We need a programmable four-leg gantry manipulator to sell to integrators, who use it to load machine tools and move large parts between pallets. Each one goes into one customer's hall with his own gripper, and the stations never stand quite where the drawing says. The main tool carries 100 kg with its gripper over 1.3 x 1.3 m, with 1.6 m of lift and down to 250 mm above the floor. It should do at least 0.8 m/s and come back to the same spot within 0.5 mm. We also want a second, light arm working independently along the outside of one side: 10 kg, 1.3 m along, 1.2 m of lift, down to 450 mm, at least 0.6 m/s. Customers proof-load both with a quarter more.

Without carried parts it has to fit 4.0 x 3.5 m of floor and 5.1 m of height, everything moving, and weigh under 2.2 t. Leave 1.6 m between the front feet for a pallet truck. Floors are concrete, up to 5 mm out of level, and the air is full of coolant mist, so connection boxes need IP54. If the power fails neither load may drop, and a fitter must be able to lock either one at any height. The main tool mounts on ISO 9409-1-100-6-M8. Both tools need 6 bar air, the main one also 24 V signals. Supply is 400 V three-phase; the control cabinet is a separate job.

We'll build about 40 a year at a middle price: solid, no luxury. We have welding, sheet metal, turning, milling up to about 1.5 m, long-bed grinding, painting and assembly, plus the usual foundries, extruders, heat treaters, moulders, printing bureaus and catalogue suppliers.

---

**What the hall asks of the frame**

1. **Strokes.** Stations miss their drawn places, so I add about 200 mm to each stroke: 1,500 x 1,500 x 1,850 mm for the main tool, 1,500 x 1,400 mm for the second arm. Design loads at the tools are 1,250 N and 125 N, which cover the proof loads.

2. **Four columns in a rectangle, 2,500 x 2,400 mm.** Two equal runways carry a bridge (X), a carriage runs on it (Y) and a ram moves vertically (Z). The front right column is turned a quarter turn. Its long foot then lies beside the opening, which grows from 1,720 to 1,860 mm.

3. **Columns sized for sway.** Peak braking puts 2,268 N on each runway, or 1,134 N on each column. A 200 x 200 x 8 tube, taken as a free cantilever, moves about 0.4 mm at the head. A 120 x 120 x 8 tube has a fifth of the stiffness and moves nearly 2 mm.

**One bridge beam with the ram behind it**

4. **One beam or two.** Two beams with the ram between them would avoid twist, but a second 200 x 120 x 10 tube adds 114 kg to about 470 kg of moving mass. I use one beam and hang the ram 300 mm behind its centre.
   - Bending: carriage, ram and payload are about 234 kg, or 2,296 N. Over 2,330 mm, with I = 13.2 million mm⁴, the beam sags 0.22 mm.
   - Twist from ram and payload alone: 1,609 N x 0.3 m = 483 N m. The closed tube turns 0.00012 rad at mid-span, about 0.25 mm at the lowered tool. This is the price of one beam.

5. **A single ram, not a telescope.** The ceiling allows it, and a telescope needs another set of guides. The ram is a 120 mm square aluminium extrusion, 2,480 mm long. A bare 120 x 120 x 6 steel tube weighs 53 kg; the complete ram, with rails, rack and plates, is estimated at 64 kg. About 100 m a year has to pay for its extrusion die.

**Straight seats on beams longer than the mill**

6. The beams are 2.5 to 2.8 m long and our mill takes 1.5 m. Pads for rails and racks are welded to the tubes on a flat fixture. Each beam is stress-relieved, pressed until its seats lie within 0.3 mm, then ground by 0.5 mm from one datum. X, Y and U rails are pushed against ground strips.

7. One 2,440 mm size 25 rail serves X, Y and Z, six in all. 

**Driving a wide bridge without racking it**

8. **A drive on each side.** With one drive, braking at 9.7 m/s² with the carriage at the far end would turn the bridge with about 7 kN m. Shared by both rails' blocks, 324 mm apart, that is about 11 kN sideways on each. Two drives cut the moment to under 2 kN m. The left rail is the master: only the left lugs are dowelled, and the right saddle finds its own place.

9. **Rack and pinion throughout**, with 3,000 rpm servos and 10:1 planetary reducers. Pinions have 30 teeth, module 2 on X, Y and Z and module 1.5 on the arm.

| Axis | Motor | Rated force | Speed |
|---|---|---|---|
| X | 2 x 750 W | 2 x 756 N | 0.94 m/s |
| Y | 750 W | 732 N | 0.94 m/s |
| Z | 2.5 kW | 2,520 N | 0.94 m/s |
| U, arm along | 400 W | 521 N | 0.71 m/s |
| W, arm lift | 400 W | 538 N | 0.71 m/s |

   For X: 750 W / 314 rad/s x 10 x 0.95 / 0.030 m = 756 N. The two together accelerate the loaded bridge at 3.2 m/s².

**Loads that stay up**

10. Ram and payload weigh 164 kg x 9.81 = 1,609 N, 64% of Z's rated force. The motor's 15 N m spring brake holds 15 x 10 / 0.030 = 5,000 N. Two hand clamps on the rear rail hold 2,400 N with the drive off.

11. W has a 2 N m brake, good for 889 N, and a 1,200 N clamp. Arm, arm carriage and payload together weigh only 500 N.

**A second arm that doesn't wait for the first**

12. Hung on the main bridge, the arm would have to follow it. It gets its own 200 x 200 x 8 beam outside the left runway, with two size 20 rails 95 mm apart on its face. The 500 N hang 160 mm off the rail seats, which loads the rails by 500 x 160 / 95 = 842 N.

**Stopping before the buffers**

13. A limit sensor trips 5 mm beyond each stroke. From there X and Y have 65 mm to the buffer, Z 30, U 20 and W 15. Estimated halts from full speed are 59, 62, 28, 17 and 14 mm, still to be tested.

**Cables, air and oil**

14. All lines from outside enter a box on the front left column, rise inside it and run along a trough between the left beams. Five energy chains follow X, Y, Z, U and W. The chains with motor cables bend at 100 mm or more. That is nearly 17 diameters of the 6 mm encoder cable but only 8 of Z's 12 mm power cable, which must be rated for it. The ram's air and signals run down inside it.

15. Two lubricators feed felt pinions on the four main racks. All 18 guide blocks have a nipple on the plate they carry. The two light racks are greased by hand.

**How it is made at 40 a year**

- Columns, beams and feet: sawn tube and laser-cut S235, welded and painted. Castings would need patterns for little gain.
- Carriage, guide and arm plates: milled 6061, anodised. Plates that share dowels are reamed together, so they are replaced as a set.
- Saddles and most drive plates: milled S235. Slots in the drive plates, and in the deck that carries the U drive, set the gear mesh.
- Trays, brackets and boxes: laser-cut and bent sheet, coated or zinc-plated.
- Ram and arm: extrusions. Their rails and racks screw into long threaded strips in the T-slots.
- Pinion guard: printed PA12, one per machine.
- Bought: rails, blocks, racks, pinions, servos, reducers, chains, sensors, buffers, clamps and connectors.

**Assembly on site**

1. Stand the columns on their levelling screws. Bolt on the beams, each pinned at its front foot, and swing them parallel; the 20 mm holes give 2 mm each way.
2. Drill the floor and anchor.
3. Fit rails, racks, blocks and saddles. Lower the bridge until the dowels in its left lugs enter their saddle, screw it down, run it end to end, then tighten the right blocks.
4. Fit the carriage and feed the ram through its front blocks. The rear plate takes its place from its own blocks and is screwed up last.
5. Fit drives, second arm, chains and cables. Test brakes and stops before running under load.

**Check against the brief**

| Target | Verdict |
|---|---|
| 100 kg and 10 kg | Met by the drives, even at proof load: Z lifts 1,854 N of 2,520, W less than 525 of 538; proof loads to be tested |
| Main strokes, 250 mm above floor | Met: 1,500 x 1,500 x 1,850, down to 180 mm |
| Arm strokes, 450 mm above floor | Met: 1,500 x 1,400, down to 380 mm |
| 0.8 and 0.6 m/s | Met: 0.94 and 0.71 |
| 0.5 mm repeatability | To be tested |
| 4.0 x 3.5 m floor | Met: 3.49 x 3.04 m |
| 5.1 m height | Met: 4.58 m with the ram at its upper buffer |
| 2.2 t | Met on an estimate of 1,850 kg (fixed frame 1,440, bridge with carriage and ram 370, second arm 40); to be weighed |
| 1.6 m front opening | Met: 1.86 m |
| Floor 5 mm out | Met: the M16 levelling screws keep full thread at 5 mm |
| No drop, lock at any height | Axes met by calculation; brakes to be tested. Grip not shown: each tool's air valve must keep it without power |
| IP54 boxes | Gasketed covers and sealed entries; to be tested |
| Tool flange, air, signals, 400 V | Met: six M8 on a 100 mm circle, 10 bar couplings at both tools, 24 V socket at the ram, 400 V servos |
| 40 a year | Not shown: shop hours must be worked out. The ram's and arm's extrusions are the only sections bought to a die |
| Middle price | Not costed; parts, dies and labour must be priced before release |

Weak spots still open:

- The far right corner of the main area lies 150 mm from that column's base plate, so a part wider than 300 mm can't be set down there. With the ram fully down and both axes at their buffers, the tool plate clears that foot by only about 30 mm. A larger gripper would hit it, so the rear X stops and dogs must move forward into the spare stroke. The buyer has yet to name his largest part; it may need the columns further apart.
- Over its last 130 mm to the rear, the second arm's axis passes only about 30 mm outside the rear left base plate, so wide parts can't be set down low there. If he needs that, the arm must stand further out.
- Z's and W's halting margins are 2 and 1 mm, X's 6, Y's and U's 3, all at rated load. Halts at proof load must be calculated, and the limit dogs moved inward where they run too long.
- The slim arm is soft, by estimate about 31 N/mm sideways at its tool for the bare arm and 25 with its carriage plate, still to be tested, so it needs time to settle. How long must be worked out, and U's acceleration set to suit.

design.py (build123d, millimetres) builds the pieces and their assembly, and ends with product, the parts list, where each made piece names the folder of its shop programs. Its other words: bodies: what moves as one, the first standing still; joins: how the copies of a body hold; joints: a tree, each at 0 in the pose drawn; stops: copies that meet at the end of a range; couples: gears, screws, belts and cables; cables: drawn only; order: each copy with the way it comes from, and how far; show: about six seconds of the product at work; stands: false if it is held, hung or bolted down; mounted: what a wall, door or bench holds; slings: cloth or cord fast to two bodies; yearly: how many are made in a year; spec: the ratings, loads, sizes and flows of such a product; drives: what moves each axis; tools: tool points with their payload; tolerances: datums, sizes and fits that matter, by piece. Part 1 of 4:

FILE: design.py
"""Four-leg servo gantry: bridge X, carriage Y and ram Z, with a slim second arm on axes U and W."""

import math
from collections import defaultdict, namedtuple
from contextlib import contextmanager

from build123d import *


RIGHT, REAR, UP = Vector(1, 0, 0), Vector(0, 1, 0), Vector(0, 0, 1)
LEFT, FRONT, DOWN = -RIGHT, -REAR, -UP

# ---------------------------------------------------------------- kinds of size
# An outline is a list of corners (x, y) or (x, y, radius).
Holes = namedtuple("Holes", "kind size points way depth seat wide", defaults=[0, 0])  # seat: a counterbore's depth; wide: a bought part's own clearance hole
Tube = namedtuple("Tube", "width height wall radius start end")
Bar = namedtuple("Bar", "length y0 y1 thick holes shoulder", defaults=[None])  # shoulder: the y of its face
Plate = namedtuple("Plate", "outline thick holes windows pocket groove", defaults=[(), (), None, None])  # groove: (x0, x1, depth), along y
Fold = namedtuple("Fold", "thick path x0 x1 holes cuts", defaults=[(), ()])  # cuts: (leg, outline on that leg)
Guide = namedtuple("Guide", "width height screw hole seat block_width block_height block_length across along thread")
Rack = namedtuple("Rack", "module side hole_at screw seat holes pin")
Reducer = namedtuple("Reducer", "frame pilot circle screw shaft key reach length hub set_screw")
Drive = namedtuple("Drive", "reducer rack motor motor_length elbow watts brake grams plug_turn", defaults=[0])  # brake: N m
Plug = namedtuple("Plug", "size pitch window hood")
Slot = namedtuple("Slot", "mouth lip width shoulder floor depth screw nut_width nut_thick")
Chain = namedtuple("Chain", "width height pitch radius fixed_links moving_links fixed_side moving_side window", defaults=[0])  # window: a half-moon's radius

CLEARANCE = {3: 3.4, 4: 4.5, 5: 5.5, 6: 6.6, 8: 9, 12: 13.5, 16: 20}  # the beams shift 2 each way on their M16 screws
COUNTERBORE = {5: 10, 6: 11, 8: 15}
PITCH = {3: 0.5, 4: 0.7, 5: 0.8, 6: 1, 8: 1.25, 12: 1.75, 16: 2}
FINE_PITCH = 1
LOCK_NUT = {4: (7, 3.2, 5), 5: (8, 4.7, 6.2)}  # ISO 10511: across flats, hexagon, height
TOOTHED_WASHER = {5: (5.3, 10, 0.6), 6: (6.4, 11, 0.7)}  # DIN 6798 A: bore, outside, thickness
LEAD_IN = 0.5
EDGE_BREAK = 0.4  # on the cut edges of plates and trays that are too large to tumble
DOWEL, DOWEL_PRESS = 12, 0.03  # a dowel is pressed into the upper piece, and is a transition fit in the lower one's H7
# Pieces that share two dowels are set true and screwed together before coating, and are drilled and reamed as one to the press size.
# They are marked as a set and parted; a floating reamer then opens the second piece's holes to H7.
REAMED_TOGETHER = [["Guide front plate", "Carriage plate"], ["Guide side plate", "Guide front plate"], ["Lift plate", "Travel plate"], ["Bridge lug", "Saddle"]]


def at(origin, z=UP, x=None, y=None):
    """A place, by its origin, its z and one more of its axes."""
    return Plane(origin, x_dir=y.cross(z) if y else x, z_dir=z).location


def point(place, p=(0, 0, 0)):
    return (place * Pos(p)).position


def turned(place, way):
    return point(place, way) - place.position


def rectangle(x0, x1, y0, y1, radius=0):
    return [(x0, y0, radius), (x1, y0, radius), (x1, y1, radius), (x0, y1, radius)]


def centred(length, width, radius=0, x=0, y=0):
    return rectangle(x - length / 2, x + length / 2, y - width / 2, y + width / 2, radius)


def grid(xs, ys):
    return [(x, y) for x in xs for y in ys]


def both(size, about=0):
    return about - size, about + size


def row(count, pitch, about=0):
    return [about + (i - (count - 1) / 2) * pitch for i in range(count)]


def from_top(kind, size, spots, thick, seat=None):
    """Holes through a plate that lies on z = 0."""
    seat = seat or (size + 0.5 if kind == "counterbore" else 0)
    return Holes(kind, size, [Vector(x, y, thick) for x, y in spots], DOWN, thick, seat)


def from_below(kind, size, spots, thick):
    return from_top(kind, size, spots, thick)._replace(points=[Vector(x, y, 0) for x, y in spots], way=UP)


def mating(holes, places, host, depth, kind="tap", gap=0):
    """The holes in a host for the screws or pins that pass through the pieces at these places."""
    into = [host.inverse() * place for place in places]
    points = [point(place, p + holes.way * (holes.depth + gap)) for place in into for p in holes.points]
    return Holes(kind, holes.size, points, turned(into[0], holes.way), depth)


# ---------------------------------------------------------------- main sizes
SPAN, BAY, HEAD_Z = 2500, 2400, 2000  # column centres across and along (a rectangle, for the bridge to run), top of the heads
# From full speed with the rated load, and after 10 ms of delay, X halts in 59, Y in 62, Z in 28, U in 17 and W in 14.
TRIP = {"X": 65, "Y": 65, "Z": 30, "U": 20, "W": 15}  # from a limit sensor's trip to the buffer
LIMIT_MARGIN = 5  # from the end of a stroke to that trip


def travel(axis, back, stroke):
    overtravel = LIMIT_MARGIN + TRIP[axis]
    return -back - overtravel, stroke - back + overtravel


X_RANGE, Y_RANGE, Z_RANGE = travel("X", 300, 1500), travel("Y", 250, 1500), travel("Z", 0, 1850)
U_RANGE, W_RANGE = travel("U", 920, 1500), travel("W", 0, 1400)  # the second arm's strokes
BRIDGE_Y, RAM_X, ARM_Y = 500, 830, 1700  # where the axes stand
RAM_OFFSET = 300
RAM_Y = BRIDGE_Y + RAM_OFFSET
# Pads, feet, lugs and hangers are clamped to a flat fixture for welding, so that a tube's bow and twist go into the weld gaps.
# Each beam is then stress-relieved at 600 C and pressed until its seats lie within 0.3, and all of them are ground from one datum.
GRIND = 0.5  # taken off each seat; the seats are ground because beams and ram outreach the mill
PAD_STOCK = 12
PAD = PAD_STOCK - GRIND

# ---------------------------------------------------------------- bought parts
SIZE_25 = Guide(23, 22, 6, 7, 9, 48, 36, 84, 35, 35, 8)  # HGR25 rail, HGL25CA block
SIZE_20 = Guide(20, 17.5, 5, 6, 8.5, 44, 30, 78, 32, 36, 6)  # HGR20 rail, HGH20CA block
RAIL_PITCH, RAIL_END = 60, 20
DATUM_WIDTH, DATUM_T = 6 - GRIND, 3
BLOCK_CAP, GREASE_BORE, NIPPLE, NIPPLE_THREAD = 13, 3, 6, 5.5  # each block is greased through its plate, by the port on top of an end cap
CLAMP_LENGTH, CLAMP_PITCH = 30, 20  # hand clamps on the Z and W rails hold ram and arm at any height while a drive is off
MAIN_RAIL, U_RAIL, W_RAIL = 41, 43, 30  # holes in each
MAIN_RACK = Rack(2, 24, 8, 6, 7, 16, 8)
Z_RACK = MAIN_RACK._replace(holes=18, pin=0)
U_RACK = Rack(1.5, 17, 7, 5, 6, 20, 6)
W_RACK = U_RACK._replace(holes=12, pin=0)
RACK_PITCH = 40 * math.pi  # from screw to screw
TEETH, PRESSURE_ANGLE, BACKLASH = 30, 20, 0.12
RATIO, EFFICIENCY, ELBOW_EFFICIENCY, MOTOR_RPM, OVERLOAD = 10, 0.95, 0.92, 3000, 3
FRAME_60 = Reducer(60, 50, 70, 5, 16, 5, 48, 75, 32, 5)  # keys to DIN 6885
FRAME_90 = Reducer(90, 80, 100, 6, 22, 6, 48, 115, 40, 6)
FRAME_115 = Reducer(115, 110, 130, 8, 32, 10, 66, 150, 50, 6)
DRIVES = {
    "X": Drive(FRAME_90, MAIN_RACK, 80, 130, 0, 750, 0, 6400),
    "Y": Drive(FRAME_90, MAIN_RACK, 80, 130, 85, 750, 0, 8200, 180),
    "Z": Drive(FRAME_115, Z_RACK, 100, 235, 0, 2500, 15, 15500, 90),  # ram and payload take 64% of its rated torque
    "U": Drive(FRAME_60, U_RACK, 60, 100, 60, 400, 0, 3300),
    "W": Drive(FRAME_60, W_RACK, 60, 135, 0, 400, 2, 3100),
}
PILOT_LENGTH, FLANGE, SUN_LENGTH, PLUG_HEIGHT, RUNNING = 5, 14, 12, 20, 0.05
MAIN_BUFFER, LIGHT_BUFFER, BUFFER_LENGTH, BUFFER_STUD = 40, 30, 40, 12
SENSOR_D, SENSOR_LENGTH, SENSOR_PITCH, SENSOR_GAP = 12, 70, 30, 2  # home and limit sensors
SLOT_8 = Slot(8.2, 4.5, 16.5, 11, 10, 14, 6, 16, 6)
SLOT_6 = Slot(6.2, 2.5, 11, 7.6, 4.2, 10, 5, 10, 5)
X_CHAIN = Chain(110, 60, 62.5, 100, 3, 11, -1, 1)  # sides: 1 where an end is screwed on inside the loop
Y_CHAIN = Chain(66, 60, 83, 125, 2, 8, -1, 1, 16)
Z_CHAIN = Chain(110, 60, 62.5, 100, 2, 28, 1, -1)
U_CHAIN = Chain(110, 60, 62.5, 100, 5, 19, -1, 1)
W_CHAIN = Chain(30, 36, 30, 90, 1, 37, 1, 1)
CHAIN_END, CHAIN_WALL = 60, 1.2
TRUNK_PLUG, INLET_PLUG = Plug("10B", 83, 66, 72), Plug("24B", 130, 112, 120)  # Han B bulkhead housings
PLUG_WIDTH, PLUG_FLANGE, PLUG_WINDOW, HOOD_HEIGHT = 43, 5, 35, 72
OUTLET_D, OUTLET_THREAD, OUTLET_BACK = 16, 16, 24  # bulkhead air couplings and the tool's socket
COUPLING_NOSE = [(10, 5), (10, 16), (12.5, 16), (12.5, 38), (11, 40), (6.1, 40), (6.1, 20), (0, 20)]  # release sleeve, and the mouth for a DN 7.2 plug
SOCKET_NOSE = [(7.5, 5), (7.5, 18), (6, 18), (6, 8), (4, 8), (4, 17), (0, 17)]  # IEC 61076-2-101: an inside M12x1 round the contact insert
DISTRIBUTOR_SIZE, PORT_PITCH, PORT_HEIGHT = (176, 30, 20), 25, 6  # M12 ports to IEC 61076-2-101
DISTRIBUTOR_HOLES = from_top("clear", 4, grid(both(81), [0]), DISTRIBUTOR_SIZE[2])
DISTRIBUTOR_PORTS = from_top("fine", SENSOR_D, grid(row(6, PORT_PITCH), [0]), DISTRIBUTOR_SIZE[2] + PORT_HEIGHT)._replace(depth=9)
SENSOR_PLUG_THREAD, SENSOR_PLUG_TAIL = 7, Vector(32, 0, 20)
FELT_TEETH, FELT_WIDTH, FELT_BORE, FELT_COLLAR, FELT_WINDOW, FELT_FITTING = 19, 20, 12, 2, 44, 18  # a felt pinion oils each main rack
FELT_INSET = MAIN_RACK.module * (TEETH - FELT_TEETH) / 2  # it stands this much nearer to the rack than the drive
FELT_STEMS = {"X": ("short", 13), "Y": ("long", 20), "Z": ("extra long", 27)}
FELT_SCREWS = from_top("clear", 5, grid(both(31), [0]), 6)
LUBRICATOR_SIZE = (100, 56, 60)
LUBRICATOR_HOLES = from_top("clear", 5, grid(both(42), [0]), 6)
OIL_OUTLETS = [Vector(LUBRICATOR_SIZE[0] / 2, y, LUBRICATOR_SIZE[2] / 2) for y in both(12)]


def rail_length(count):
    return (count - 1) * RAIL_PITCH + 2 * RAIL_END


def rail_holes(guide, count):
    return from_top("counterbore", guide.screw, grid(row(count, RAIL_PITCH), [0]), guide.height, guide.seat)._replace(wide=guide.hole)


def block_spots(guide, centres, along_x=True):
    dx, dy = (guide.along, guide.across) if along_x else (guide.across, guide.along)
    return [spot for x, y in centres for spot in grid(both(dx / 2, x), both(dy / 2, y))]


def grease_port(guide):
    """From a block's middle to the port in either end cap."""
    return (guide.block_length - BLOCK_CAP) / 2


def clamp_spots(centres):
    return [spot for x, y in centres for spot in grid(both(CLAMP_PITCH / 2, x), both(CLAMP_PITCH / 2, y))]


def rack_holes(rack):
    return from_top("counterbore", rack.screw, grid(row(rack.holes, RACK_PITCH), [rack.hole_at]), rack.side, rack.seat)


def rack_pins(rack):
    """Reamed through rack and pad together, once the rack has been clocked parallel to its rail."""
    return from_top("ream", rack.pin - DOWEL_PRESS, grid(both((rack.holes / 2 - 1) * RACK_PITCH), [rack.hole_at]), rack.side)


def pitch_radius(rack):
    return rack.module * TEETH / 2


def mesh(rack):
    """From a rack's back to its pinion's axis."""
    return rack.side - rack.module + pitch_radius(rack)


def flange_spots(reducer, x=0, y=0):
    half = reducer.circle / 2 / math.sqrt(2)
    return grid(both(half, x), both(half, y))


def reducer_seat(reducer, thick, x=0, y=0):
    """A reducer's pilot bore and its screws, which come from the pinion's side."""
    return [from_top("bore", reducer.pilot, [(x, y)], thick), from_below("counterbore", reducer.screw, flange_spots(reducer, x, y), thick)]


def felt_seat(place, host, thick):
    """The window that a felt pinion goes in by, and the threads for its axle's flange."""
    return [mating(Holes("cut", FELT_WINDOW, [Vector()], DOWN, 0), [place], host, thick, "cut"), mating(FELT_SCREWS, [place], host, thick)]


def plug_holes(plug):
    return from_top("clear", 4, grid(both(plug.pitch / 2), both(16)), PLUG_FLANGE)


def chain_holes(chain, moving):
    """The two screws of one end. The fixed run lies on z = 0 and comes along +x to the bend at x = 0."""
    links, side = (chain.moving_links, -chain.moving_side) if moving else (chain.fixed_links, chain.fixed_side)
    x = -links * chain.pitch - CHAIN_END / 2
    z = moving * 2 * chain.radius + side * (chain.height / 2 - CHAIN_WALL)
    spots = grid([x], both(chain.width / 4)) if chain.width > CHAIN_END else grid(both(CHAIN_END / 4, x), [0])
    return Holes("clear", 5, [Vector(x, y, z) for x, y in spots], UP * side, CHAIN_WALL)


def chain_seat(chain, moving, place, host, thick):
    return mating(chain_holes(chain, moving), [place], host, thick, "clear")


def chain_place(chain, mouth, toward_bend, toward_moving):
    """A chain's place, from the mouth of its moving end."""
    origin = Vector(mouth) + toward_bend * (CHAIN_END + chain.moving_links * chain.pitch)
    return at(origin - toward_moving * 2 * chain.radius, toward_moving, toward_bend)


def seat_bar(holes, length, y0, y1, thick=PAD, shoulder=None):
    """A bar that is tapped for a rail or a rack."""
    return Bar(length, y0, y1, thick, [from_top("tap", holes.size, [(p.X, p.Y) for p in holes.points], thick)], shoulder)


def rail_pad(guide, count, length, width):
    """Its edge carries the datum strip that the rail is pushed against."""
    edge = -guide.width / 2 - DATUM_WIDTH
    return seat_bar(rail_holes(guide, count), length, edge, edge + width, shoulder=-guide.width / 2)


def rack_pad(rack, length, y0, y1, thick=PAD):
    pins = mating(rack_pins(rack), [Pos(0, 0, thick)], Pos(), thick, "ream")._replace(size=rack.pin)
    return with_holes(seat_bar(rack_holes(rack), length, y0, y1, thick), pins)


def sensor_row(axis, low, way=1):
    """Home, low limit and high limit; neither limit reaches the other's dog. way: -1 where the dogs move and the sensors stand."""
    return low - way * SENSOR_PITCH, low, low + way * (TRIP[axis] + SENSOR_PITCH / 2)


def dog_centres(axis, sensors, ends):
    """The low and the high dog for that row."""
    _, low, high = sensors
    way, beyond = math.copysign(1, high - low), DOG_LENGTH / 2 - TRIP[axis]
    return low + way * (ends[0] - beyond), high + way * (ends[1] + beyond)


def channel(thick, width, back, front, x0, x1, screws, screw_z):
    """A tray whose back stands on y = 0."""
    holes = Holes("clear", 6, [Vector(x, thick, screw_z) for x in row(screws, (x1 - x0 - 100) / (screws - 1), (x0 + x1) / 2)], FRONT, thick)
    return Fold(thick, [(0, back), (0, 0), (width, 0), (width, front)], x0, x1, [holes])


def angle(thick, first, second, x0, x1, holes=()):
    """An angle with its first leg on y = 0 and its second on z = 0."""
    return Fold(thick, [(0, first), (0, 0), (second, 0)], x0, x1, holes)


def rounded_corner(leg, x, y, across, along, radius):
    """The cut that rounds a leg's corner; across and along point into the sheet."""
    corner = (-1, -1, 0), (radius, -1, 0), (radius, 0, 0), (0, 0, radius), (0, radius, 0), (-1, radius, 0)
    return leg, [(x + across * u, y + along * v, r) for u, v, r in corner]


def eased(fold, radii=(5, 5, 5, 5)):
    """With its four free corners rounded: the first leg's two, then the last leg's."""
    ends = (0, 0, 1), (len(fold.path) - 2, math.dist(*fold.path[-2:]), -1)
    corners = [(leg, x, y, across, along) for leg, y, along in ends for x, across in ((fold.x0, 1), (fold.x1, -1))]
    return fold._replace(cuts=[*fold.cuts, *(rounded_corner(*corner, radius) for corner, radius in zip(corners, radii))])


def with_holes(piece, *holes):
    return piece._replace(holes=[*piece.holes, *holes])


# ---------------------------------------------------------------- columns
BASE_T, HEAD_T = 20, 20 - GRIND  # each head is only ground flat: the levelling screws bring the four into one plane
SHAFT = Tube(200, 200, 8, 16, BASE_T, HEAD_Z - HEAD_T)
PANEL_T, RIB_T = 5, 10
PANEL_SEAT = 1.2  # bevelled off each panel where it lies on the shaft
Flare = namedtuple("Flare", "half_x half_y skirt rise")  # inside sizes at the plate
FOOT = Flare(365, 180, 75, 345)
WIDE_HEAD = Flare(335, 185, 40, 175)
NARROW_HEAD = Flare(195, 130, 30, 175)
ANCHOR_Y = 215
ANCHOR_HOLES = from_top("cut", 24, grid(both(350), both(ANCHOR_Y)), BASE_T)  # M20 anchors
LEVELLING_HOLES = from_top("tap", 16, grid(both(120), both(ANCHOR_Y)), BASE_T)
BASE_PLATE = Plate(centred(780, 500, 10), BASE_T, [ANCHOR_HOLES, LEVELLING_HOLES, from_top("cut", 24, [(0, 0)], BASE_T)])  # vent
COLUMNS = [(Pos(0, 0, 0), WIDE_HEAD), (Pos(0, BAY, 0), WIDE_HEAD),
           (Pos(SPAN, 0, 0) * Rot(0, 0, 90), NARROW_HEAD), (Pos(SPAN, BAY, 0), NARROW_HEAD)]


def bend_radius(thick):
    """Inside, as the brake's die for that thickness gives it."""
    return {2: 2.5, 3: 3, 4: 5, 5: 6, 6: 8}[thick]


def flare_panel(flare, long):
    """A skirt and a slope that ends on the shaft. Panels meet at their inner edges, for a corner weld."""
    out, across = (flare.half_y, flare.half_x) if long else (flare.half_x, flare.half_y)
    half = SHAFT.width / 2 - PANEL_SEAT
    run = out - half
    lean, slope = math.atan2(run, flare.rise), math.hypot(run, flare.rise)
    outside, inside = PANEL_T * math.tan(lean / 2), bend_radius(PANEL_T) * math.tan(lean / 2)
    knee, length = flare.skirt + outside, slope + outside
    wide = across - (across - half) * inside / slope
    path = [(0, 0), (knee, 0), (knee + length * math.cos(lean), length * math.sin(lean))]
    sides = [(1, [(s * wide, outside + inside), (s * wide, length), (s * half, length)]) for s in (-1, 1)]
    return Fold(PANEL_T, path, -wide, wide, (), sides)


def foot_rib(out):
    reach, clear = out - SHAFT.width / 2, 12
    return Plate([(clear, 0), (reach - clear, 0), (reach - clear, FOOT.skirt), (clear, FOOT.skirt + (reach - 2 * clear) * FOOT.rise / reach),
                  (0, FOOT.skirt + (reach - 2 * clear) * FOOT.rise / reach), (0, clear)], RIB_T)


LONG_FOOT_PANEL, SHORT_FOOT_PANEL = flare_panel(FOOT, True), flare_panel(FOOT, False)
LONG_WIDE_HEAD_PANEL, SHORT_WIDE_HEAD_PANEL = flare_panel(WIDE_HEAD, True), flare_panel(WIDE_HEAD, False)
LONG_NARROW_HEAD_PANEL, SHORT_NARROW_HEAD_PANEL = flare_panel(NARROW_HEAD, True), flare_panel(NARROW_HEAD, False)
LONG_RIB, SHORT_RIB = foot_rib(FOOT.half_x), foot_rib(FOOT.half_y)

# ---------------------------------------------------------------- runways and outer beam
RUNWAY = Tube(150, 120, 8, 15, -180, BAY + 180)
OUTER = RUNWAY._replace(width=200, height=200)
RUNWAY_X, OUTER_X = (170, SPAN), -150
INWARD = (RIGHT, LEFT)
BEAM_Z = HEAD_Z + PAD
RUNWAY_TOP, OUTER_TOP = BEAM_Z + RUNWAY.height, BEAM_Z + OUTER.height
OUTER_FACE, OUTER_BACK = both(OUTER.width / 2, OUTER_X)
RUNWAY_AT = [at((x, 0, BEAM_Z), x=REAR) for x in RUNWAY_X]
OUTER_AT = at((OUTER_X, 0, BEAM_Z), x=REAR)
CAP_T, CAP_INSET, FOOT_PITCH = 6, 3, 105
VENT_D, VENT_INSET = 8, 15  # under each capped tube, near its end: it lets the air out in welding and in the furnace


def vent(tube):
    return Holes("drill", VENT_D, [Vector(tube.end - VENT_INSET, 0, 0)], UP, tube.wall)


def end_cap(tube):
    return Plate(centred(tube.width - 2 * CAP_INSET, tube.height - 2 * CAP_INSET, tube.radius - CAP_INSET), CAP_T)


def beam_foot(width, pitch):
    """Six screws, a dowel and two jacking screws. Only a beam's front foot is pinned: the beam swings about it into line."""
    return Plate(centred(width, 260, 6), PAD, [from_top("clear", 16, grid(both(pitch), row(3, FOOT_PITCH)), PAD),
                                                  from_top("ream", DOWEL - DOWEL_PRESS, [(pitch, FOOT_PITCH / 2)], PAD),
                                                  from_top("tap", 12, [(s * pitch, -s * FOOT_PITCH / 2) for s in (-1, 1)], PAD)])


def dowelled_seat(piece, places, host, thick=HEAD_T):
    """The threads and dowel holes under a foot or a lug."""
    bolts, pins = piece.holes[:2]
    return [mating(bolts, places, host, thick), mating(pins, places, host, thick, pins.kind)._replace(size=DOWEL)]


RUNWAY_CAP, OUTER_CAP = end_cap(RUNWAY), end_cap(OUTER)
RUNWAY_FOOT, OUTER_FOOT = beam_foot(260, FOOT_PITCH), beam_foot(300, 128)
CABLE_SLOT, CABLE_SLOT_X = (36, 160, 10), 20
WIDE_HEAD_PLATE = Plate(centred(700, 400, 6), HEAD_T,
                        [*dowelled_seat(RUNWAY_FOOT, [Pos(RUNWAY_X[0], 0, HEAD_T)], Pos()), *dowelled_seat(OUTER_FOOT, [Pos(OUTER_X, 0, HEAD_T)], Pos())],
                        [centred(*CABLE_SLOT, CABLE_SLOT_X)])
NARROW_HEAD_PLATE = Plate(centred(420, 290, 6), HEAD_T,  # drilled for either way round
                          [*dowelled_seat(RUNWAY_FOOT, [Pos(0, 0, HEAD_T)], Pos()), from_top("tap", 16, grid([0], both(FOOT_PITCH)), HEAD_T),
                           dowelled_seat(RUNWAY_FOOT, [Pos(0, 0, HEAD_T)], Rot(0, 0, 90))[1]])

RAIL_PAD = rail_pad(SIZE_25, MAIN_RAIL, rail_length(MAIN_RAIL), 30)
DATUM_STRIP = Bar(RAIL_PAD.length, -DATUM_WIDTH, 0, DATUM_T, [])
X_RACK_PAD = rack_pad(MAIN_RACK, 2020, -2, 38)
X_RAIL_Y = 1100
X_RAIL_AT = [at((x, X_RAIL_Y, RUNWAY_TOP + PAD), x=REAR) for x in RUNWAY_X]
X_RACK_Z = RUNWAY_TOP + 3
X_RACK_AT = [at(Vector(x, BRIDGE_Y + sum(X_RANGE) / 2, X_RACK_Z) + way * (RUNWAY.width / 2 + PAD), way, y=DOWN)
             for x, way in zip(RUNWAY_X, INWARD)]

# ---------------------------------------------------------------- stops and dogs
STOP_HEIGHT, STOP_SEAT, STOP_WIDTH, STOP_T, BUFFER_Z = 75, 15, 110, 40, 56
STOP_NOTCH = (36, 37)
POST_WIDTH, STOP_HEEL = 50, 29  # the screws stand this far from the edge that a blow tips a stop over


def stop_holes(pitch):
    """A stop lies on its back, with its foot on y = 0."""
    return [Holes("counterbore", 8, [Vector(x, STOP_HEIGHT, STOP_HEEL) for x in both(pitch)], FRONT, STOP_HEIGHT, STOP_SEAT),
            from_top("tap", 8, [(0, BUFFER_Z)], STOP_T)]


RAIL_STOP = Plate([(-STOP_WIDTH / 2, 0), (-STOP_NOTCH[0] / 2, 0), (-STOP_NOTCH[0] / 2, STOP_NOTCH[1], 8), (STOP_NOTCH[0] / 2, STOP_NOTCH[1], 8),
                   (STOP_NOTCH[0] / 2, 0), (STOP_WIDTH / 2, 0), (STOP_WIDTH / 2, STOP_HEIGHT, 3), (-STOP_WIDTH / 2, STOP_HEIGHT, 3)],
                  STOP_T, stop_holes(40))
STOP_POST = Plate(rectangle(*both(POST_WIDTH / 2), 0, STOP_HEIGHT, 1), STOP_T, stop_holes(15))
DOG_LENGTH, DOG_HEIGHT = 80, 18  # a limit stays on as far as the buffer
DOG = Plate(centred(DOG_LENGTH, 16, 2), DOG_HEIGHT, [from_top("counterbore", 6, grid(both(18), [0]), DOG_HEIGHT)])


def stop_places(stop, low, high, way, up):
    """Two stops whose buffers end at these points."""
    return [at(Vector(p) - facing * (BUFFER_LENGTH + stop.thick), facing, y=up) for p, facing in ((low, way), (high, -way))]


# ---------------------------------------------------------------- bridge
HEAVY_T, PLATE_T, LIGHT_T = 25, 20, 12
TRAY_T, BRACKET_T, SHELF_T = 3, 4, 6
SADDLE_Z = RUNWAY_TOP + PAD + SIZE_25.block_height
SADDLE_TOP, LUG_PROUD = SADDLE_Z + PLATE_T, 2  # the bridge stands on the ground soles of its lugs, and its tube is clear
BRIDGE_Z = SADDLE_TOP + LUG_PROUD
BRIDGE = Tube(200, 120, 10, 15, RUNWAY_X[0] - 84, SPAN + 84)
BRIDGE_TOP = BRIDGE_Z + BRIDGE.height
BRIDGE_AT = Pos(0, BRIDGE_Y, BRIDGE_Z)
BRIDGE_CAP = end_cap(BRIDGE)
SADDLE_WIDTH, SADDLE_FRONT, SADDLE_REAR, X_BLOCK_Y = 120, -230, 310, 162  # the blocks' screws lie outside the lugs, and no buffer reaches a block
X_SENSOR_X, X_SENSOR_Y = 45, sensor_row("X", 210)
SADDLE_AT = [Pos(x, BRIDGE_Y, SADDLE_Z) for x in RUNWAY_X]
LUG_T = 35 - GRIND  # lugs bolt the bridge to its saddles; only the left pair is dowelled, so the right saddle finds its own place
LUG = Bar(SADDLE_WIDTH, 0, 35, LUG_T, [from_top("clear", 12, grid(both(42), [19]), LUG_T), from_top("paired", DOWEL - DOWEL_PRESS, [(0, 19)], LUG_T)])
LUG_AT = [at(Vector(x, BRIDGE_Y, SADDLE_TOP) + way * BRIDGE.width / 2, y=way) for x in RUNWAY_X for way in (FRONT, REAR)]
X_STOP_AT = [stop_places(RAIL_STOP, (x, BRIDGE_Y + X_RANGE[0] + SADDLE_FRONT, RUNWAY_TOP),
                         (x, BRIDGE_Y + X_RANGE[1] + SADDLE_REAR, RUNWAY_TOP), REAR, UP) for x in RUNWAY_X]
X_DOG_AT = [[at((x + X_SENSOR_X, BRIDGE_Y + y, RUNWAY_TOP), x=REAR) for y in dog_centres("X", X_SENSOR_Y, X_RANGE)] for x in RUNWAY_X]

ADJUST, MESH_SIDE, PINION_WINDOW = 2, 3, 72  # a drive plate's slots set the mesh; the pinion clears the rack's seat


def mesh_slots(spots, way):
    return [centred(CLEARANCE[8] + 2 * ADJUST * way.X, CLEARANCE[8] + 2 * ADJUST * way.Y, CLEARANCE[8] / 2, x, y) for x, y in spots]


def drive_plate(reducer, length, width, thick, spots):
    """Its slots run along y, toward the rack."""
    return Plate(centred(length, width, 8), thick, [from_top("slot", 8, spots, thick), *reducer_seat(reducer, thick)], mesh_slots(spots, REAR))


X_DRIVE_PLATE = drive_plate(FRAME_90, 136, 92, LIGHT_T, grid(both(57), both(25)))
X_DRIVE_Z = X_RACK_Z - mesh(MAIN_RACK)
X_DRIVE_AT = [at(Vector(x, BRIDGE_Y, X_DRIVE_Z) + way * (RUNWAY.width / 2 + PAD + MESH_SIDE + FRAME_90.reach), way, y=UP)
              for x, way in zip(RUNWAY_X, INWARD)]
HANGER_SIDE, HANGER_DROP, HANGER_REACH, HANGER_RISE = 82, 47, 160, BRIDGE_Z - X_DRIVE_Z
HANGER_T, HANGER_SEAT = PAD_STOCK, rectangle(*both(70), -HANGER_DROP, 52)  # ground square to the lugs' soles
HANGER_AT = [place * Pos(0, 0, -LIGHT_T - PAD) for place in X_DRIVE_AT]
HANGER_GUSSET_AT = [[hanger * at((x, 0, HANGER_T), LEFT, UP) for x in (HANGER_SIDE, RIB_T - HANGER_SIDE)] for hanger in HANGER_AT]
EAR_X, EAR_REACH, EAR_HALF = -110, -142, 41
X_FELT_AT = [hanger * at((EAR_X, FELT_INSET, HANGER_T), x=REAR) for hanger in HANGER_AT]
HANGER = Plate([(-HANGER_SIDE, -HANGER_DROP), (HANGER_SIDE, -HANGER_DROP), (HANGER_SIDE, HANGER_RISE), (-HANGER_SIDE, HANGER_RISE),
                (-HANGER_SIDE, FELT_INSET + EAR_HALF, 5), (EAR_REACH, FELT_INSET + EAR_HALF, 10),
                (EAR_REACH, FELT_INSET - EAR_HALF, 10), (-HANGER_SIDE, FELT_INSET - EAR_HALF, 5)], HANGER_T,
               [from_top("cut", PINION_WINDOW, [(0, 0)], HANGER_T), mating(X_DRIVE_PLATE.holes[0], [Pos(0, 0, PAD)], Pos(), PAD),
                *felt_seat(X_FELT_AT[0], HANGER_AT[0], HANGER_T)], pocket=(HANGER_SEAT, GRIND))
BRIDGE_LUBRICATOR_AT = HANGER_GUSSET_AT[0][0] * at((58, 60, 0), DOWN, RIGHT)
HANGER_GUSSET = Plate([(0, -HANGER_DROP), (35, -HANGER_DROP), (HANGER_REACH, HANGER_RISE - 12), (HANGER_REACH, HANGER_RISE), (0, HANGER_RISE)], RIB_T,
                      [mating(LUBRICATOR_HOLES, [BRIDGE_LUBRICATOR_AT], HANGER_GUSSET_AT[0][0], RIB_T)])

Y_RAIL_Y, Y_TRACK, Y_PINION_X, POCKET_DEPTH = 65, 17, 200, 10
Y_RAIL_AT = [Pos(sum(RUNWAY_X) / 2, y, BRIDGE_TOP + PAD) for y in both(Y_RAIL_Y, BRIDGE_Y)]
CARRIAGE_Z = BRIDGE_TOP + PAD + SIZE_25.block_height
Y_DRIVE_AT = Pos(RAM_X + Y_PINION_X, BRIDGE_Y + Y_TRACK, CARRIAGE_Z + PLATE_T - POCKET_DEPTH + LIGHT_T)
Y_RACK_AT = Pos(RAM_X + 600, BRIDGE_Y + Y_TRACK - mesh(MAIN_RACK), Y_DRIVE_AT.position.Z - FRAME_90.reach)
Y_RACK_SEAT = rack_pad(MAIN_RACK, X_RACK_PAD.length, -2, 18, 22 - GRIND)
Y_DRIVE_PLATE = drive_plate(FRAME_90, 92, 136, LIGHT_T, grid(both(25), both(56)))

# ---------------------------------------------------------------- ram
RAM, RAM_SLOTS = 120, (-35, 0, 35)
RAM_WALL, RAM_CORE = 4, 51
RAM_BOTTOM, RAM_TOP = 200, 2680
RAM_AT = Pos(RAM_X, RAM_Y, RAM_BOTTOM)
Z_RAIL_AT = [at(Vector(RAM_X, RAM_Y, (RAM_BOTTOM + RAM_TOP) / 2) + way * RAM / 2, way, UP) for way in (FRONT, REAR)]
Z_RACK_AT = at((RAM_X + RAM / 2, RAM_Y - Z_RACK.hole_at, 1450), RIGHT, y=REAR)
RAM_SHOULDER, RAM_SHOULDER_HEIGHT = 4, 2  # beside each land that is skimmed to a seat for a rail or the rack
RAM_SEATS = [(FRONT, *both(SIZE_25.width / 2)), (REAR, *both(SIZE_25.width / 2)), (RIGHT, -Z_RACK.hole_at, Z_RACK.side - Z_RACK.hole_at)]
RAIL_STRIP = seat_bar(rail_holes(SIZE_25, MAIN_RAIL), rail_length(MAIN_RAIL), *both(SLOT_8.nut_width / 2), SLOT_8.nut_thick)
RACK_STRIP = seat_bar(rack_holes(Z_RACK), 2250, *both(SLOT_8.nut_width / 2, Z_RACK.hole_at), SLOT_8.nut_thick)
CORES = grid(both(RAM_CORE), both(RAM_CORE))
TAIL = 125  # cap and tool plate reach back over the buffers
RAM_CAP = Plate(rectangle(*both(65), -65, TAIL, 5), 15, [from_top("counterbore", 8, CORES, 15), from_top("tap", 12, [(0, 0)], 15)])  # M12 for a lifting eye
TOOL_CIRCLE, TOOL_RECESS = 100, 6  # ISO 9409-1-100-6-M8
TOOL_PLATE = Plate(RAM_CAP.outline, PLATE_T, [
    from_top("counterbore", 8, CORES, PLATE_T),
    from_top("tap", 8, [(TOOL_CIRCLE / 2 * math.cos(a), TOOL_CIRCLE / 2 * math.sin(a)) for a in (math.radians(60 * i) for i in range(6))], PLATE_T),
    from_top("ream", 8, [(0, TOOL_CIRCLE / 2)], PLATE_T),
    from_top("bore", 63, [(0, 0)], PLATE_T)._replace(depth=TOOL_RECESS)])
RAM_CAP_AT, TOOL_PLATE_AT = Pos(RAM_X, RAM_Y, RAM_TOP), at((RAM_X, RAM_Y, RAM_BOTTOM), DOWN, y=REAR)

# ---------------------------------------------------------------- carriage and ram guide
GUIDE_IN = RAM / 2 + SIZE_25.block_height
GUIDE_OUT = GUIDE_IN + PLATE_T
GUIDE_LEFT, GUIDE_RIGHT, GUIDE_BOTTOM, GUIDE_TOP = -110, 94, 2180, 2590
Z_BLOCK_Z, Z_CLAMP_Z, Z_PINION_Z, Z_SENSOR_Z = (2225, 2545), (2325, 2445), 2490, sensor_row("Z", 2330, -1)  # blocks, clamps and sensors
CARRIAGE_LEFT, CARRIAGE_RIGHT, Y_BLOCK_X, Y_SENSOR_X = -290, 345, (-125, 80), sensor_row("Y", -215)  # the blocks stand beside the gussets
TONGUE = RAM_OFFSET - GUIDE_OUT
GUSSET_X, LANE, Y_MOUTH_Z = (-90, 45), 142, 2480  # LANE: the Y chain runs between bridge and ram
CARRIAGE_AT = Pos(RAM_X, BRIDGE_Y, CARRIAGE_Z)
CARRIAGE_TOP = CARRIAGE_Z + PLATE_T
FRONT_PLATE_AT = at((RAM_X, RAM_Y - GUIDE_OUT, 0), REAR, y=UP)  # its x runs to the left
REAR_PLATE_AT = at((RAM_X, RAM_Y + GUIDE_OUT, 0), FRONT, RIGHT)
SIDE_PLATE_AT = at((RAM_X + GUIDE_RIGHT, RAM_Y, 0), RIGHT, REAR)
GUSSET_AT = [at((RAM_X + x - PLATE_T / 2, BRIDGE_Y, CARRIAGE_TOP), RIGHT, REAR) for x in GUSSET_X]
EDGE_THREAD, PLATE_DOWEL, PLATE_DOWEL_LENGTH = 16, 10, 45


def dowel_holes(spots, thick):
    return from_top("paired", PLATE_DOWEL - DOWEL_PRESS, spots, thick)


def dowel_sockets(holes, place, host):
    """Blind and H7, in the edge of the plate that those dowels locate."""
    return mating(holes, [place], host, PLATE_DOWEL_LENGTH - holes.depth + 2, "socket")._replace(size=PLATE_DOWEL)


Z_DRIVE_PLATE = drive_plate(FRAME_115, 190, 130, 15, grid(both(78), both(30)))
Z_PINION_Y = mesh(MAIN_RACK) - MAIN_RACK.hole_at
Z_DRIVE_AT = at((RAM_X + RAM / 2 + MESH_SIDE + FRAME_115.reach, RAM_Y + Z_PINION_Y, Z_PINION_Z), RIGHT, y=UP)
Z_DRIVE_PLATE_AT = Z_DRIVE_AT * Pos(0, 0, -Z_DRIVE_PLATE.thick) * Rot(0, 0, 90)
SIDE_PITCH, GUIDE_MIDDLE = 115, (GUIDE_BOTTOM + GUIDE_TOP) / 2
SIDE_SCREWS = [from_top("counterbore", 8, grid([y], row(4, SIDE_PITCH, GUIDE_MIDDLE)), PLATE_T) for y in both(GUIDE_IN + PLATE_T / 2)]
SIDE_DOWELS = dowel_holes(grid([-GUIDE_IN - PLATE_T / 2], both(SIDE_PITCH, GUIDE_MIDDLE)), PLATE_T)
Z_SENSOR_HOLES = from_top("fine", SENSOR_D, grid([RAM_SLOTS[0]], Z_SENSOR_Z), PLATE_T)
Z_FELT_AT = SIDE_PLATE_AT * Pos(Z_PINION_Y - FELT_INSET, Z_PINION_Z - 130, PLATE_T)
GUIDE_SIDE_PLATE = Plate(rectangle(*both(GUIDE_OUT), GUIDE_BOTTOM, GUIDE_TOP, 2), PLATE_T, [
    *SIDE_SCREWS, SIDE_DOWELS, Z_SENSOR_HOLES, from_top("cut", PINION_WINDOW, [(Z_PINION_Y, Z_PINION_Z)], PLATE_T),
    mating(Z_DRIVE_PLATE.holes[0], [Z_DRIVE_PLATE_AT], SIDE_PLATE_AT, PLATE_T), *felt_seat(Z_FELT_AT, SIDE_PLATE_AT, PLATE_T)])
Z_DOG_AT = [at((RAM_X + RAM / 2, RAM_Y + RAM_SLOTS[0], z), RIGHT, UP) for z in dog_centres("Z", Z_SENSOR_Z, Z_RANGE)]

Z_BLOCK_SPOTS = block_spots(SIZE_25, grid([0], Z_BLOCK_Z), False)
GROOVE_DEPTH, GROOVE_ROOM = HEAVY_T - PLATE_T, 0.5  # the front blocks' ground sides are pushed against the right flank, and the left one is clear
BLOCK_GROOVE = (-SIZE_25.block_width / 2, SIZE_25.block_width / 2 + GROOVE_ROOM, GROOVE_DEPTH)
FRONT_SEAT = 8.5 + GROOVE_DEPTH
# A hard Y stop with the ram down twists this joint by 2.8 kN m: its eleven screws hold 2.5 by friction, and its two dowels 3.1.
TONGUE_SCREWS = from_top("counterbore", 8, grid((70, 40, 0), [CARRIAGE_Z + PLATE_T / 2]), HEAVY_T, FRONT_SEAT)
TONGUE_DOWELS = dowel_holes(grid((96, -41), [CARRIAGE_Z + PLATE_T / 2]), HEAVY_T)
GUSSET_SCREWS = [from_top("counterbore", 8, grid([-x], [CARRIAGE_TOP + z for z in (18, 42, 146, 174)]), HEAVY_T, FRONT_SEAT) for x in GUSSET_X]
FRONT_PORTS = from_top("drill", GREASE_BORE, grid([0], (Z_BLOCK_Z[0] - grease_port(SIZE_25), Z_BLOCK_Z[1] + grease_port(SIZE_25))), PLATE_T
                       )._replace(depth=PLATE_T / 2)
FRONT_NIPPLES = [Holes("blind", NIPPLE, [Vector(0, z, PLATE_T / 2)], way, NIPPLE_THREAD + 2) for z, way in ((GUIDE_BOTTOM, REAR), (GUIDE_TOP, FRONT))]
GUIDE_FRONT_PLATE = Plate(rectangle(-GUIDE_RIGHT, -GUIDE_LEFT, GUIDE_BOTTOM, GUIDE_TOP, 2), HEAVY_T, [
    from_below("counterbore", 6, Z_BLOCK_SPOTS, HEAVY_T), TONGUE_SCREWS, TONGUE_DOWELS, *GUSSET_SCREWS, FRONT_PORTS, *FRONT_NIPPLES,
    mating(SIDE_SCREWS[0], [SIDE_PLATE_AT], FRONT_PLATE_AT, EDGE_THREAD, "blind"), dowel_sockets(SIDE_DOWELS, SIDE_PLATE_AT, FRONT_PLATE_AT)],
    groove=BLOCK_GROOVE)

Y_CHAIN_AT = chain_place(Y_CHAIN, (RAM_X + GUSSET_X[1] + 22, BRIDGE_Y + LANE, Y_MOUTH_Z), RIGHT, UP)
Y_BRACKET_AT = at((RAM_X + GUSSET_X[1] + PLATE_T / 2, BRIDGE_Y + LANE, Y_MOUTH_Z - Y_CHAIN.height / 2), DOWN, y=RIGHT)
Y_BRACKET_SCREWS = Holes("clear", 6, [Vector(x, BRACKET_T, 42) for x in both(13)], FRONT, BRACKET_T)
Y_CHAIN_BRACKET = eased(angle(BRACKET_T, 55, 74, *both(Y_CHAIN.width / 2), [Y_BRACKET_SCREWS, chain_seat(Y_CHAIN, True, Y_CHAIN_AT, Y_BRACKET_AT, BRACKET_T)]))
GUSSET_FOOT_SCREWS = [from_below("counterbore", 8, grid([x], (-65, 0, 60, 114, LANE)), PLATE_T) for x in GUSSET_X]
GUSSET_TOE, GUSSET_HEIGHT, Y_CABLE_WAY = -85, 188, (91, 24)
GUSSET = Plate([(GUSSET_TOE, 0), (TONGUE, 0), (TONGUE, GUSSET_HEIGHT), (90, GUSSET_HEIGHT, 10), (GUSSET_TOE, 25, 10)], PLATE_T, [
    from_top("cut", 64, [(LANE, Y_MOUTH_Z - CARRIAGE_TOP)], PLATE_T), from_top("cut", 26, [Y_CABLE_WAY], PLATE_T),
    mating(Y_BRACKET_SCREWS, [Y_BRACKET_AT], GUSSET_AT[1], PLATE_T),
    mating(GUSSET_SCREWS[0], [FRONT_PLATE_AT], GUSSET_AT[0], EDGE_THREAD, "blind"),
    mating(GUSSET_FOOT_SCREWS[0], [CARRIAGE_AT], GUSSET_AT[0], EDGE_THREAD, "blind")])

Y_DRIVE_PLATE_AT = Y_DRIVE_AT * Pos(0, 0, -LIGHT_T)
Y_FELT_AT = CARRIAGE_AT * at((Y_PINION_X - 78, Y_TRACK - FELT_INSET, PLATE_T), x=REAR)
Y_SENSOR_HOLES = from_top("fine", SENSOR_D, grid(Y_SENSOR_X, [Y_TRACK]), PLATE_T)
Y_NIPPLES = from_top("tap", NIPPLE, grid((Y_BLOCK_X[0] - grease_port(SIZE_25), Y_BLOCK_X[1] + grease_port(SIZE_25)), both(Y_RAIL_Y)), PLATE_T)
DECK, TONGUE_RIGHT = BRIDGE.width / 2, GUSSET_X[1] + PLATE_T / 2
CARRIAGE_PLATE = Plate(
    [(CARRIAGE_LEFT, -DECK, 10), (CARRIAGE_RIGHT, -DECK, 10), (CARRIAGE_RIGHT, DECK, 10), (TONGUE_RIGHT, DECK, 12),
     (TONGUE_RIGHT, TONGUE), (GUIDE_LEFT, TONGUE), (GUIDE_LEFT, DECK, 12), (CARRIAGE_LEFT, DECK, 10)], PLATE_T,
    [from_top("counterbore", 6, block_spots(SIZE_25, grid(Y_BLOCK_X, both(Y_RAIL_Y))), PLATE_T), *GUSSET_FOOT_SCREWS, Y_SENSOR_HOLES, Y_NIPPLES,
     from_top("cut", PINION_WINDOW, [(Y_PINION_X, Y_TRACK)], PLATE_T), *felt_seat(Y_FELT_AT, CARRIAGE_AT, PLATE_T),
     mating(Y_DRIVE_PLATE.holes[0], [Y_DRIVE_PLATE_AT], CARRIAGE_AT, PLATE_T - POCKET_DEPTH),
     mating(TONGUE_SCREWS, [FRONT_PLATE_AT], CARRIAGE_AT, EDGE_THREAD, "blind"), dowel_sockets(TONGUE_DOWELS, FRONT_PLATE_AT, CARRIAGE_AT)],
    pocket=(centred(94, 142, 8, Y_PINION_X, Y_TRACK), POCKET_DEPTH))
Y_STOP_AT = stop_places(STOP_POST, (RAM_X + Y_RANGE[0] + CARRIAGE_LEFT, BRIDGE_Y + Y_TRACK, BRIDGE_TOP),
                        (RAM_X + Y_RANGE[1] + CARRIAGE_RIGHT, BRIDGE_Y + Y_TRACK, BRIDGE_TOP), RIGHT, UP)
Y_DOG_AT = [Pos(RAM_X + x, BRIDGE_Y + Y_TRACK, BRIDGE_TOP) for x in dog_centres("Y", Y_SENSOR_X, Y_RANGE)]

# ---------------------------------------------------------------- boxes and the junction board
# Each box is a folded U with two sides and a rim welded on all round; its cover is screwed down on a gasket (IP54).
BOX_WIDTH, BOX_HEIGHT, BOX_DEPTH, BOX_T = 150, 200, 100, 2
RIM_WIDTH, RIM_T, GASKET_T, GASKET_SQUEEZE, COVER_T = 18, 5, 2, 0.3, 3
COVER_Z = BOX_DEPTH + RIM_T + GASKET_T - GASKET_SQUEEZE
GLAND_D, BUNDLE_D, STOP_BUTTON_D = 20, 50, 22
GLAND_LEADS, BUNDLE_RING = row(3, 4.5), 17
BODY_SCREWS = from_top("clear", 5, grid(both(45), both(70, BOX_HEIGHT / 2)), BOX_T)
BOX_BODY = Fold(BOX_T, [(0, BOX_DEPTH), (0, 0), (BOX_HEIGHT, 0), (BOX_HEIGHT, BOX_DEPTH)], *both(BOX_WIDTH / 2 - BOX_T), [BODY_SCREWS])
BOX_SIDE = Plate([(-BOX_HEIGHT / 2, 0, bend_radius(BOX_T) + BOX_T), (BOX_HEIGHT / 2, 0, bend_radius(BOX_T) + BOX_T),
                  (BOX_HEIGHT / 2, BOX_DEPTH), (-BOX_HEIGHT / 2, BOX_DEPTH)], BOX_T)
SIDES_IN_BOX = [at(way * (BOX_WIDTH / 2 - BOX_T) + REAR * BOX_HEIGHT / 2, way, y=UP) for way in (LEFT, RIGHT)]
BOX_FACE = rectangle(*both(BOX_WIDTH / 2), 0, BOX_HEIGHT, 1)
BOX_MOUTH = centred(BOX_WIDTH - 2 * RIM_WIDTH, BOX_HEIGHT - 2 * RIM_WIDTH, 4, 0, BOX_HEIGHT / 2)
COVER_SPOTS = [spot for spot in grid(row(3, (BOX_WIDTH - RIM_WIDTH) / 2), row(3, (BOX_HEIGHT - RIM_WIDTH) / 2, BOX_HEIGHT / 2)) if spot != (0, BOX_HEIGHT / 2)]

COVER_SCREWS = from_top("clear", 5, COVER_SPOTS, COVER_T)
BOX_RIM = Plate(BOX_FACE, RIM_T, [from_top("tap", 5, COVER_SPOTS, RIM_T)], [BOX_MOUTH])
BOX_GASKET = Plate(BOX_FACE, GASKET_T, [from_top("clear", 5, COVER_SPOTS, GASKET_T)], [BOX_MOUTH])
RIM_IN_BOX, GASKET_IN_BOX, COVER_IN_BOX = (Pos(0, 0, z) for z in (BOX_DEPTH, BOX_DEPTH + RIM_T, COVER_Z))
BOARD_WIDTH, BOARD_HEIGHT, BOARD_T, TERMINAL_HEIGHT, STANDOFF, STANDOFF_D = 100, 110, 1.6, 10, 8, 4.2
BOARD_HOLES = from_top("cut", 3.2, grid(both(BOARD_WIDTH / 2 - 5), both(BOARD_HEIGHT / 2 - 5)), BOARD_T)
BOARD_IN_BOX = Pos(0, BOX_HEIGHT / 2, STANDOFF)
SENSOR_TERMINALS = [(x, y) for x in both(BOARD_WIDTH / 2 - 8) for y in row(3, 22)]
TRUNK_TERMINAL, TOOL_TERMINAL = (0, BOARD_HEIGHT / 2 - 8), (0, 8 - BOARD_HEIGHT / 2)
GLANDS_IN_BOX = [at((x, 0, z), FRONT, RIGHT) for x, z in ((-42, 40), (42, 40), (0, 65))]  # Y sensors, Z sensors, tool
HOOD_IN_BOX = at((0, BOX_HEIGHT, BOX_DEPTH / 2), REAR, RIGHT)
SOCKETS_IN_BOX = [at((x, BOX_HEIGHT / 2, COVER_Z + COVER_T), x=REAR) for x in both(32)]
BUTTON_IN_BOX = HOOD_IN_BOX


def opening(d, places, host=Pos(), depth=BOX_T):
    return mating(Holes("cut", d, [Vector()], DOWN, 0), places, host, depth, "cut")


JUNCTION_BOX = with_holes(BOX_BODY, opening(GLAND_D + 0.5, GLANDS_IN_BOX), mating(plug_holes(TRUNK_PLUG), [HOOD_IN_BOX], Pos(), BOX_T, "clear"),
                          mating(BOARD_HOLES._replace(size=STANDOFF_D), [BOARD_IN_BOX], Pos(), BOX_T, "drill", STANDOFF - BOX_T)
                          )._replace(cuts=[(2, centred(TRUNK_PLUG.window, PLUG_WINDOW, 2, 0, BOX_DEPTH / 2))])
COVER_EARS = [(BOX_WIDTH / 2 + out, y + up, 3) for y in (90, 140) for out, up in ((0, -12), (22, -12), (22, 12), (0, 12))]
JUNCTION_COVER = Plate([*BOX_FACE[:2], *COVER_EARS, *BOX_FACE[2:]], COVER_T, [COVER_SCREWS])
EARTH_SCREWS = from_top("clear", 6, grid(both(18), [40]), BOX_T)
EARTH_STUD, EARTH_STUD_LENGTH = from_top("drill", 5, [(0, 55)], COVER_T), 16
BUNDLES_IN_BOX = [socket * Pos(0, 0, BOX_T - COVER_Z - COVER_T) for socket in SOCKETS_IN_BOX]
BUNDLE_HOLES = opening(BUNDLE_D, BUNDLES_IN_BOX)
INLET_BOX = with_holes(BOX_BODY, EARTH_SCREWS, BUNDLE_HOLES, opening(STOP_BUTTON_D + 0.5, [BUTTON_IN_BOX]))
INLET_COVER = Plate(BOX_FACE, COVER_T, [COVER_SCREWS, EARTH_STUD, mating(plug_holes(INLET_PLUG), SOCKETS_IN_BOX, COVER_IN_BOX, COVER_T, "clear")],
                    [centred(PLUG_WINDOW, INLET_PLUG.window, 2, place.position.X, BOX_HEIGHT / 2) for place in SOCKETS_IN_BOX])
INLET_AT = at((0, SHAFT.width / 2, 900), REAR, y=UP)
JUNCTION_AT = at((RAM_X - 305, RAM_Y + GUIDE_OUT, 2350), FRONT, y=UP)
SHAFT_AT = at((0, SHAFT.height / 2, 0), FRONT, UP)
FEED_SHAFT_HOLES = [mating(holes, [INLET_AT], SHAFT_AT, SHAFT.wall, kind) for holes, kind in ((BODY_SCREWS, "tap"), (EARTH_SCREWS, "tap"), (BUNDLE_HOLES, "cut"))]

# ---------------------------------------------------------------- the ram's chain
Z_LANE, Z_MAST_T, Z_MAST_BOTTOM, Z_MAST_HEIGHT = -160, 5, 2305, 345
Z_FOOT_Z, MAST_HOLE_D, PORT_D = 875, 36, 11
Z_FRONT_RUN = GUIDE_OUT + Z_MAST_T + Z_CHAIN.height / 2 - 2 * Z_CHAIN.radius
Z_CHAIN_AT = chain_place(Z_CHAIN, (RAM_X + Z_LANE, RAM_Y + Z_FRONT_RUN, Z_FOOT_Z + 90), UP, FRONT)
Z_MAST_AT = Pos(RAM_X, RAM_Y + GUIDE_OUT, Z_MAST_BOTTOM)
Z_MAST_SCREWS = Holes("clear", 6, [Vector(x, Z_MAST_T, z) for x, z in grid((-30, 50), (45, 135))], FRONT, Z_MAST_T)
Z_MAST_HOLE = Holes("cut", MAST_HOLE_D, [Vector(Z_LANE, Z_MAST_T, 110)], FRONT, Z_MAST_T)
Z_CHAIN_MAST = angle(Z_MAST_T, Z_MAST_HEIGHT, 36, -385, 70, [
    Z_MAST_SCREWS, Z_MAST_HOLE, chain_seat(Z_CHAIN, False, Z_CHAIN_AT, Z_MAST_AT, Z_MAST_T),
    mating(BODY_SCREWS, [JUNCTION_AT], Z_MAST_AT, Z_MAST_T)]
)._replace(cuts=[(0, [(-98, 0), (70, 0), (70, 190), (-50, 190, 20), (-98, 120, 20)]), (0, [(-385, 0), (-222, 0), (-222, 100, 8), (-385, 100)])])
GUIDE_REAR_BOTTOM, GUIDE_REAR_TOP = RAM_BOTTOM + Z_RANGE[1] + BUFFER_LENGTH, RAM_TOP + Z_RANGE[0] - BUFFER_LENGTH
Z_BUFFER_HOLES = [Holes("blind", 8, [Vector(0, z, PLATE_T / 2)], way, EDGE_THREAD) for z, way in ((GUIDE_REAR_TOP, FRONT), (GUIDE_REAR_BOTTOM, REAR))]
CARRIAGE_LUBRICATOR_AT = at((RAM_X + 12, RAM_Y + GUIDE_OUT, 2240), REAR, RIGHT)
Z_CLAMP_SCREWS = from_below("counterbore", 6, clamp_spots(grid([0], Z_CLAMP_Z)), PLATE_T)
REAR_NIPPLES = from_below("tap", NIPPLE, [(0, z - grease_port(SIZE_25)) for z in Z_BLOCK_Z], PLATE_T)
GUIDE_REAR_PLATE = Plate(rectangle(-45, GUIDE_RIGHT, GUIDE_REAR_BOTTOM, GUIDE_REAR_TOP, 2), PLATE_T, [
    from_below("counterbore", 6, Z_BLOCK_SPOTS, PLATE_T), Z_CLAMP_SCREWS, REAR_NIPPLES, *Z_BUFFER_HOLES, mating(Z_MAST_SCREWS, [Z_MAST_AT], REAR_PLATE_AT, PLATE_T),
    mating(SIDE_SCREWS[1], [SIDE_PLATE_AT], REAR_PLATE_AT, EDGE_THREAD, "blind"), mating(LUBRICATOR_HOLES, [CARRIAGE_LUBRICATOR_AT], REAR_PLATE_AT, PLATE_T)])
Z_FOOT_EDGE = Z_FRONT_RUN - Z_CHAIN.height / 2 - BRACKET_T
Z_FOOT_AT = at((RAM_X - RAM / 2, RAM_Y + Z_FOOT_EDGE, Z_FOOT_Z), LEFT, UP)
Z_FOOT_SCREWS = from_top("clear", 6, grid((60, 130), both(RAM_SLOTS[2], -Z_FOOT_EDGE)), BRACKET_T)
Z_FOOT_PORTS = from_top("cut", PORT_D, grid([25], both(RAM_SLOTS[2] / 2, -Z_FOOT_EDGE)), BRACKET_T)  # tool cable and air go on inside the ram
Z_CHAIN_FOOT = eased(angle(BRACKET_T, 160, 135, 0, 150, [Z_FOOT_SCREWS, Z_FOOT_PORTS, chain_seat(Z_CHAIN, True, Z_CHAIN_AT, Z_FOOT_AT, BRACKET_T)]),
                     (80, 5, 5, 5))
OUTLET_BRACKET_AT = at((RAM_X - RAM / 2, RAM_Y, RAM_BOTTOM + 120), LEFT, y=UP)  # air and signals look down beside the ram, with room for their plugs
OUTLET_X = both(-RAM_SLOTS[2] / 2)
OUTLET_SCREWS = from_top("clear", 6, grid(both(RAM_SLOTS[2]), [42]), BRACKET_T)
OUTLET_PORTS = from_top("cut", PORT_D, grid(OUTLET_X, [70]), BRACKET_T)
RAM_OUTLET_AT = [OUTLET_BRACKET_AT * at((x, 0, 46), FRONT, UP) for x in OUTLET_X]
OUTLET_BRACKET = eased(angle(BRACKET_T, 66, 88, *both(48), [OUTLET_SCREWS, OUTLET_PORTS, opening(OUTLET_D + 0.5, RAM_OUTLET_AT, OUTLET_BRACKET_AT, BRACKET_T)]))
RAM_HOLES = [mating(RAM_CAP.holes[0], [RAM_CAP_AT], RAM_AT, 25, "core"), mating(TOOL_PLATE.holes[0], [TOOL_PLATE_AT], RAM_AT, 25, "core"),
             mating(Z_FOOT_PORTS, [Z_FOOT_AT], RAM_AT, RAM_WALL, "drill"), mating(OUTLET_PORTS, [OUTLET_BRACKET_AT], RAM_AT, RAM_WALL, "drill")]

# ---------------------------------------------------------------- second arm and its carriage
U_RAIL_Z, U_BLOCK_Y, U_FRONT, U_SENSOR_Y, U_PINION_Y = (2065, 2160), (-128, -8), -170, sensor_row("U", -55), -40
U_TRACK = sum(U_RAIL_Z) / 2
U_IN = OUTER_FACE - PAD - SIZE_20.block_height
U_OUT = U_IN - PLATE_T
U_RAIL_AT = [at((OUTER_FACE - PAD, BAY / 2, z), LEFT, y=UP) for z in U_RAIL_Z]
U_RACK_AT = at((-215, BAY / 2, OUTER_TOP + PAD), y=LEFT)
END_LENGTH, END_WIDTH, END_HEIGHT = 24, 16, 17  # a bright block closes each end of these rails and of the rack
END_BLOCK = Plate(centred(END_LENGTH, END_WIDTH, 2), END_HEIGHT, [from_top("counterbore", 5, [(0, 0)], END_HEIGHT)])
RAIL_ENDS = [Pos(x, 0) for x in both((rail_length(U_RAIL) + END_LENGTH) / 2 + 0.5)]
RACK_ENDS = [Pos(x, END_WIDTH / 2) for x in both(math.ceil((U_RACK.holes * RACK_PITCH + END_LENGTH) / 2))]
U_RAIL_PAD = with_holes(rail_pad(SIZE_20, U_RAIL, 2610, 28), mating(END_BLOCK.holes[0], RAIL_ENDS, Pos(0, 0, -PAD), PAD))
U_RACK_PAD = with_holes(rack_pad(U_RACK, 2565, -2, 16), mating(END_BLOCK.holes[0], RACK_ENDS, Pos(0, 0, -PAD), PAD))
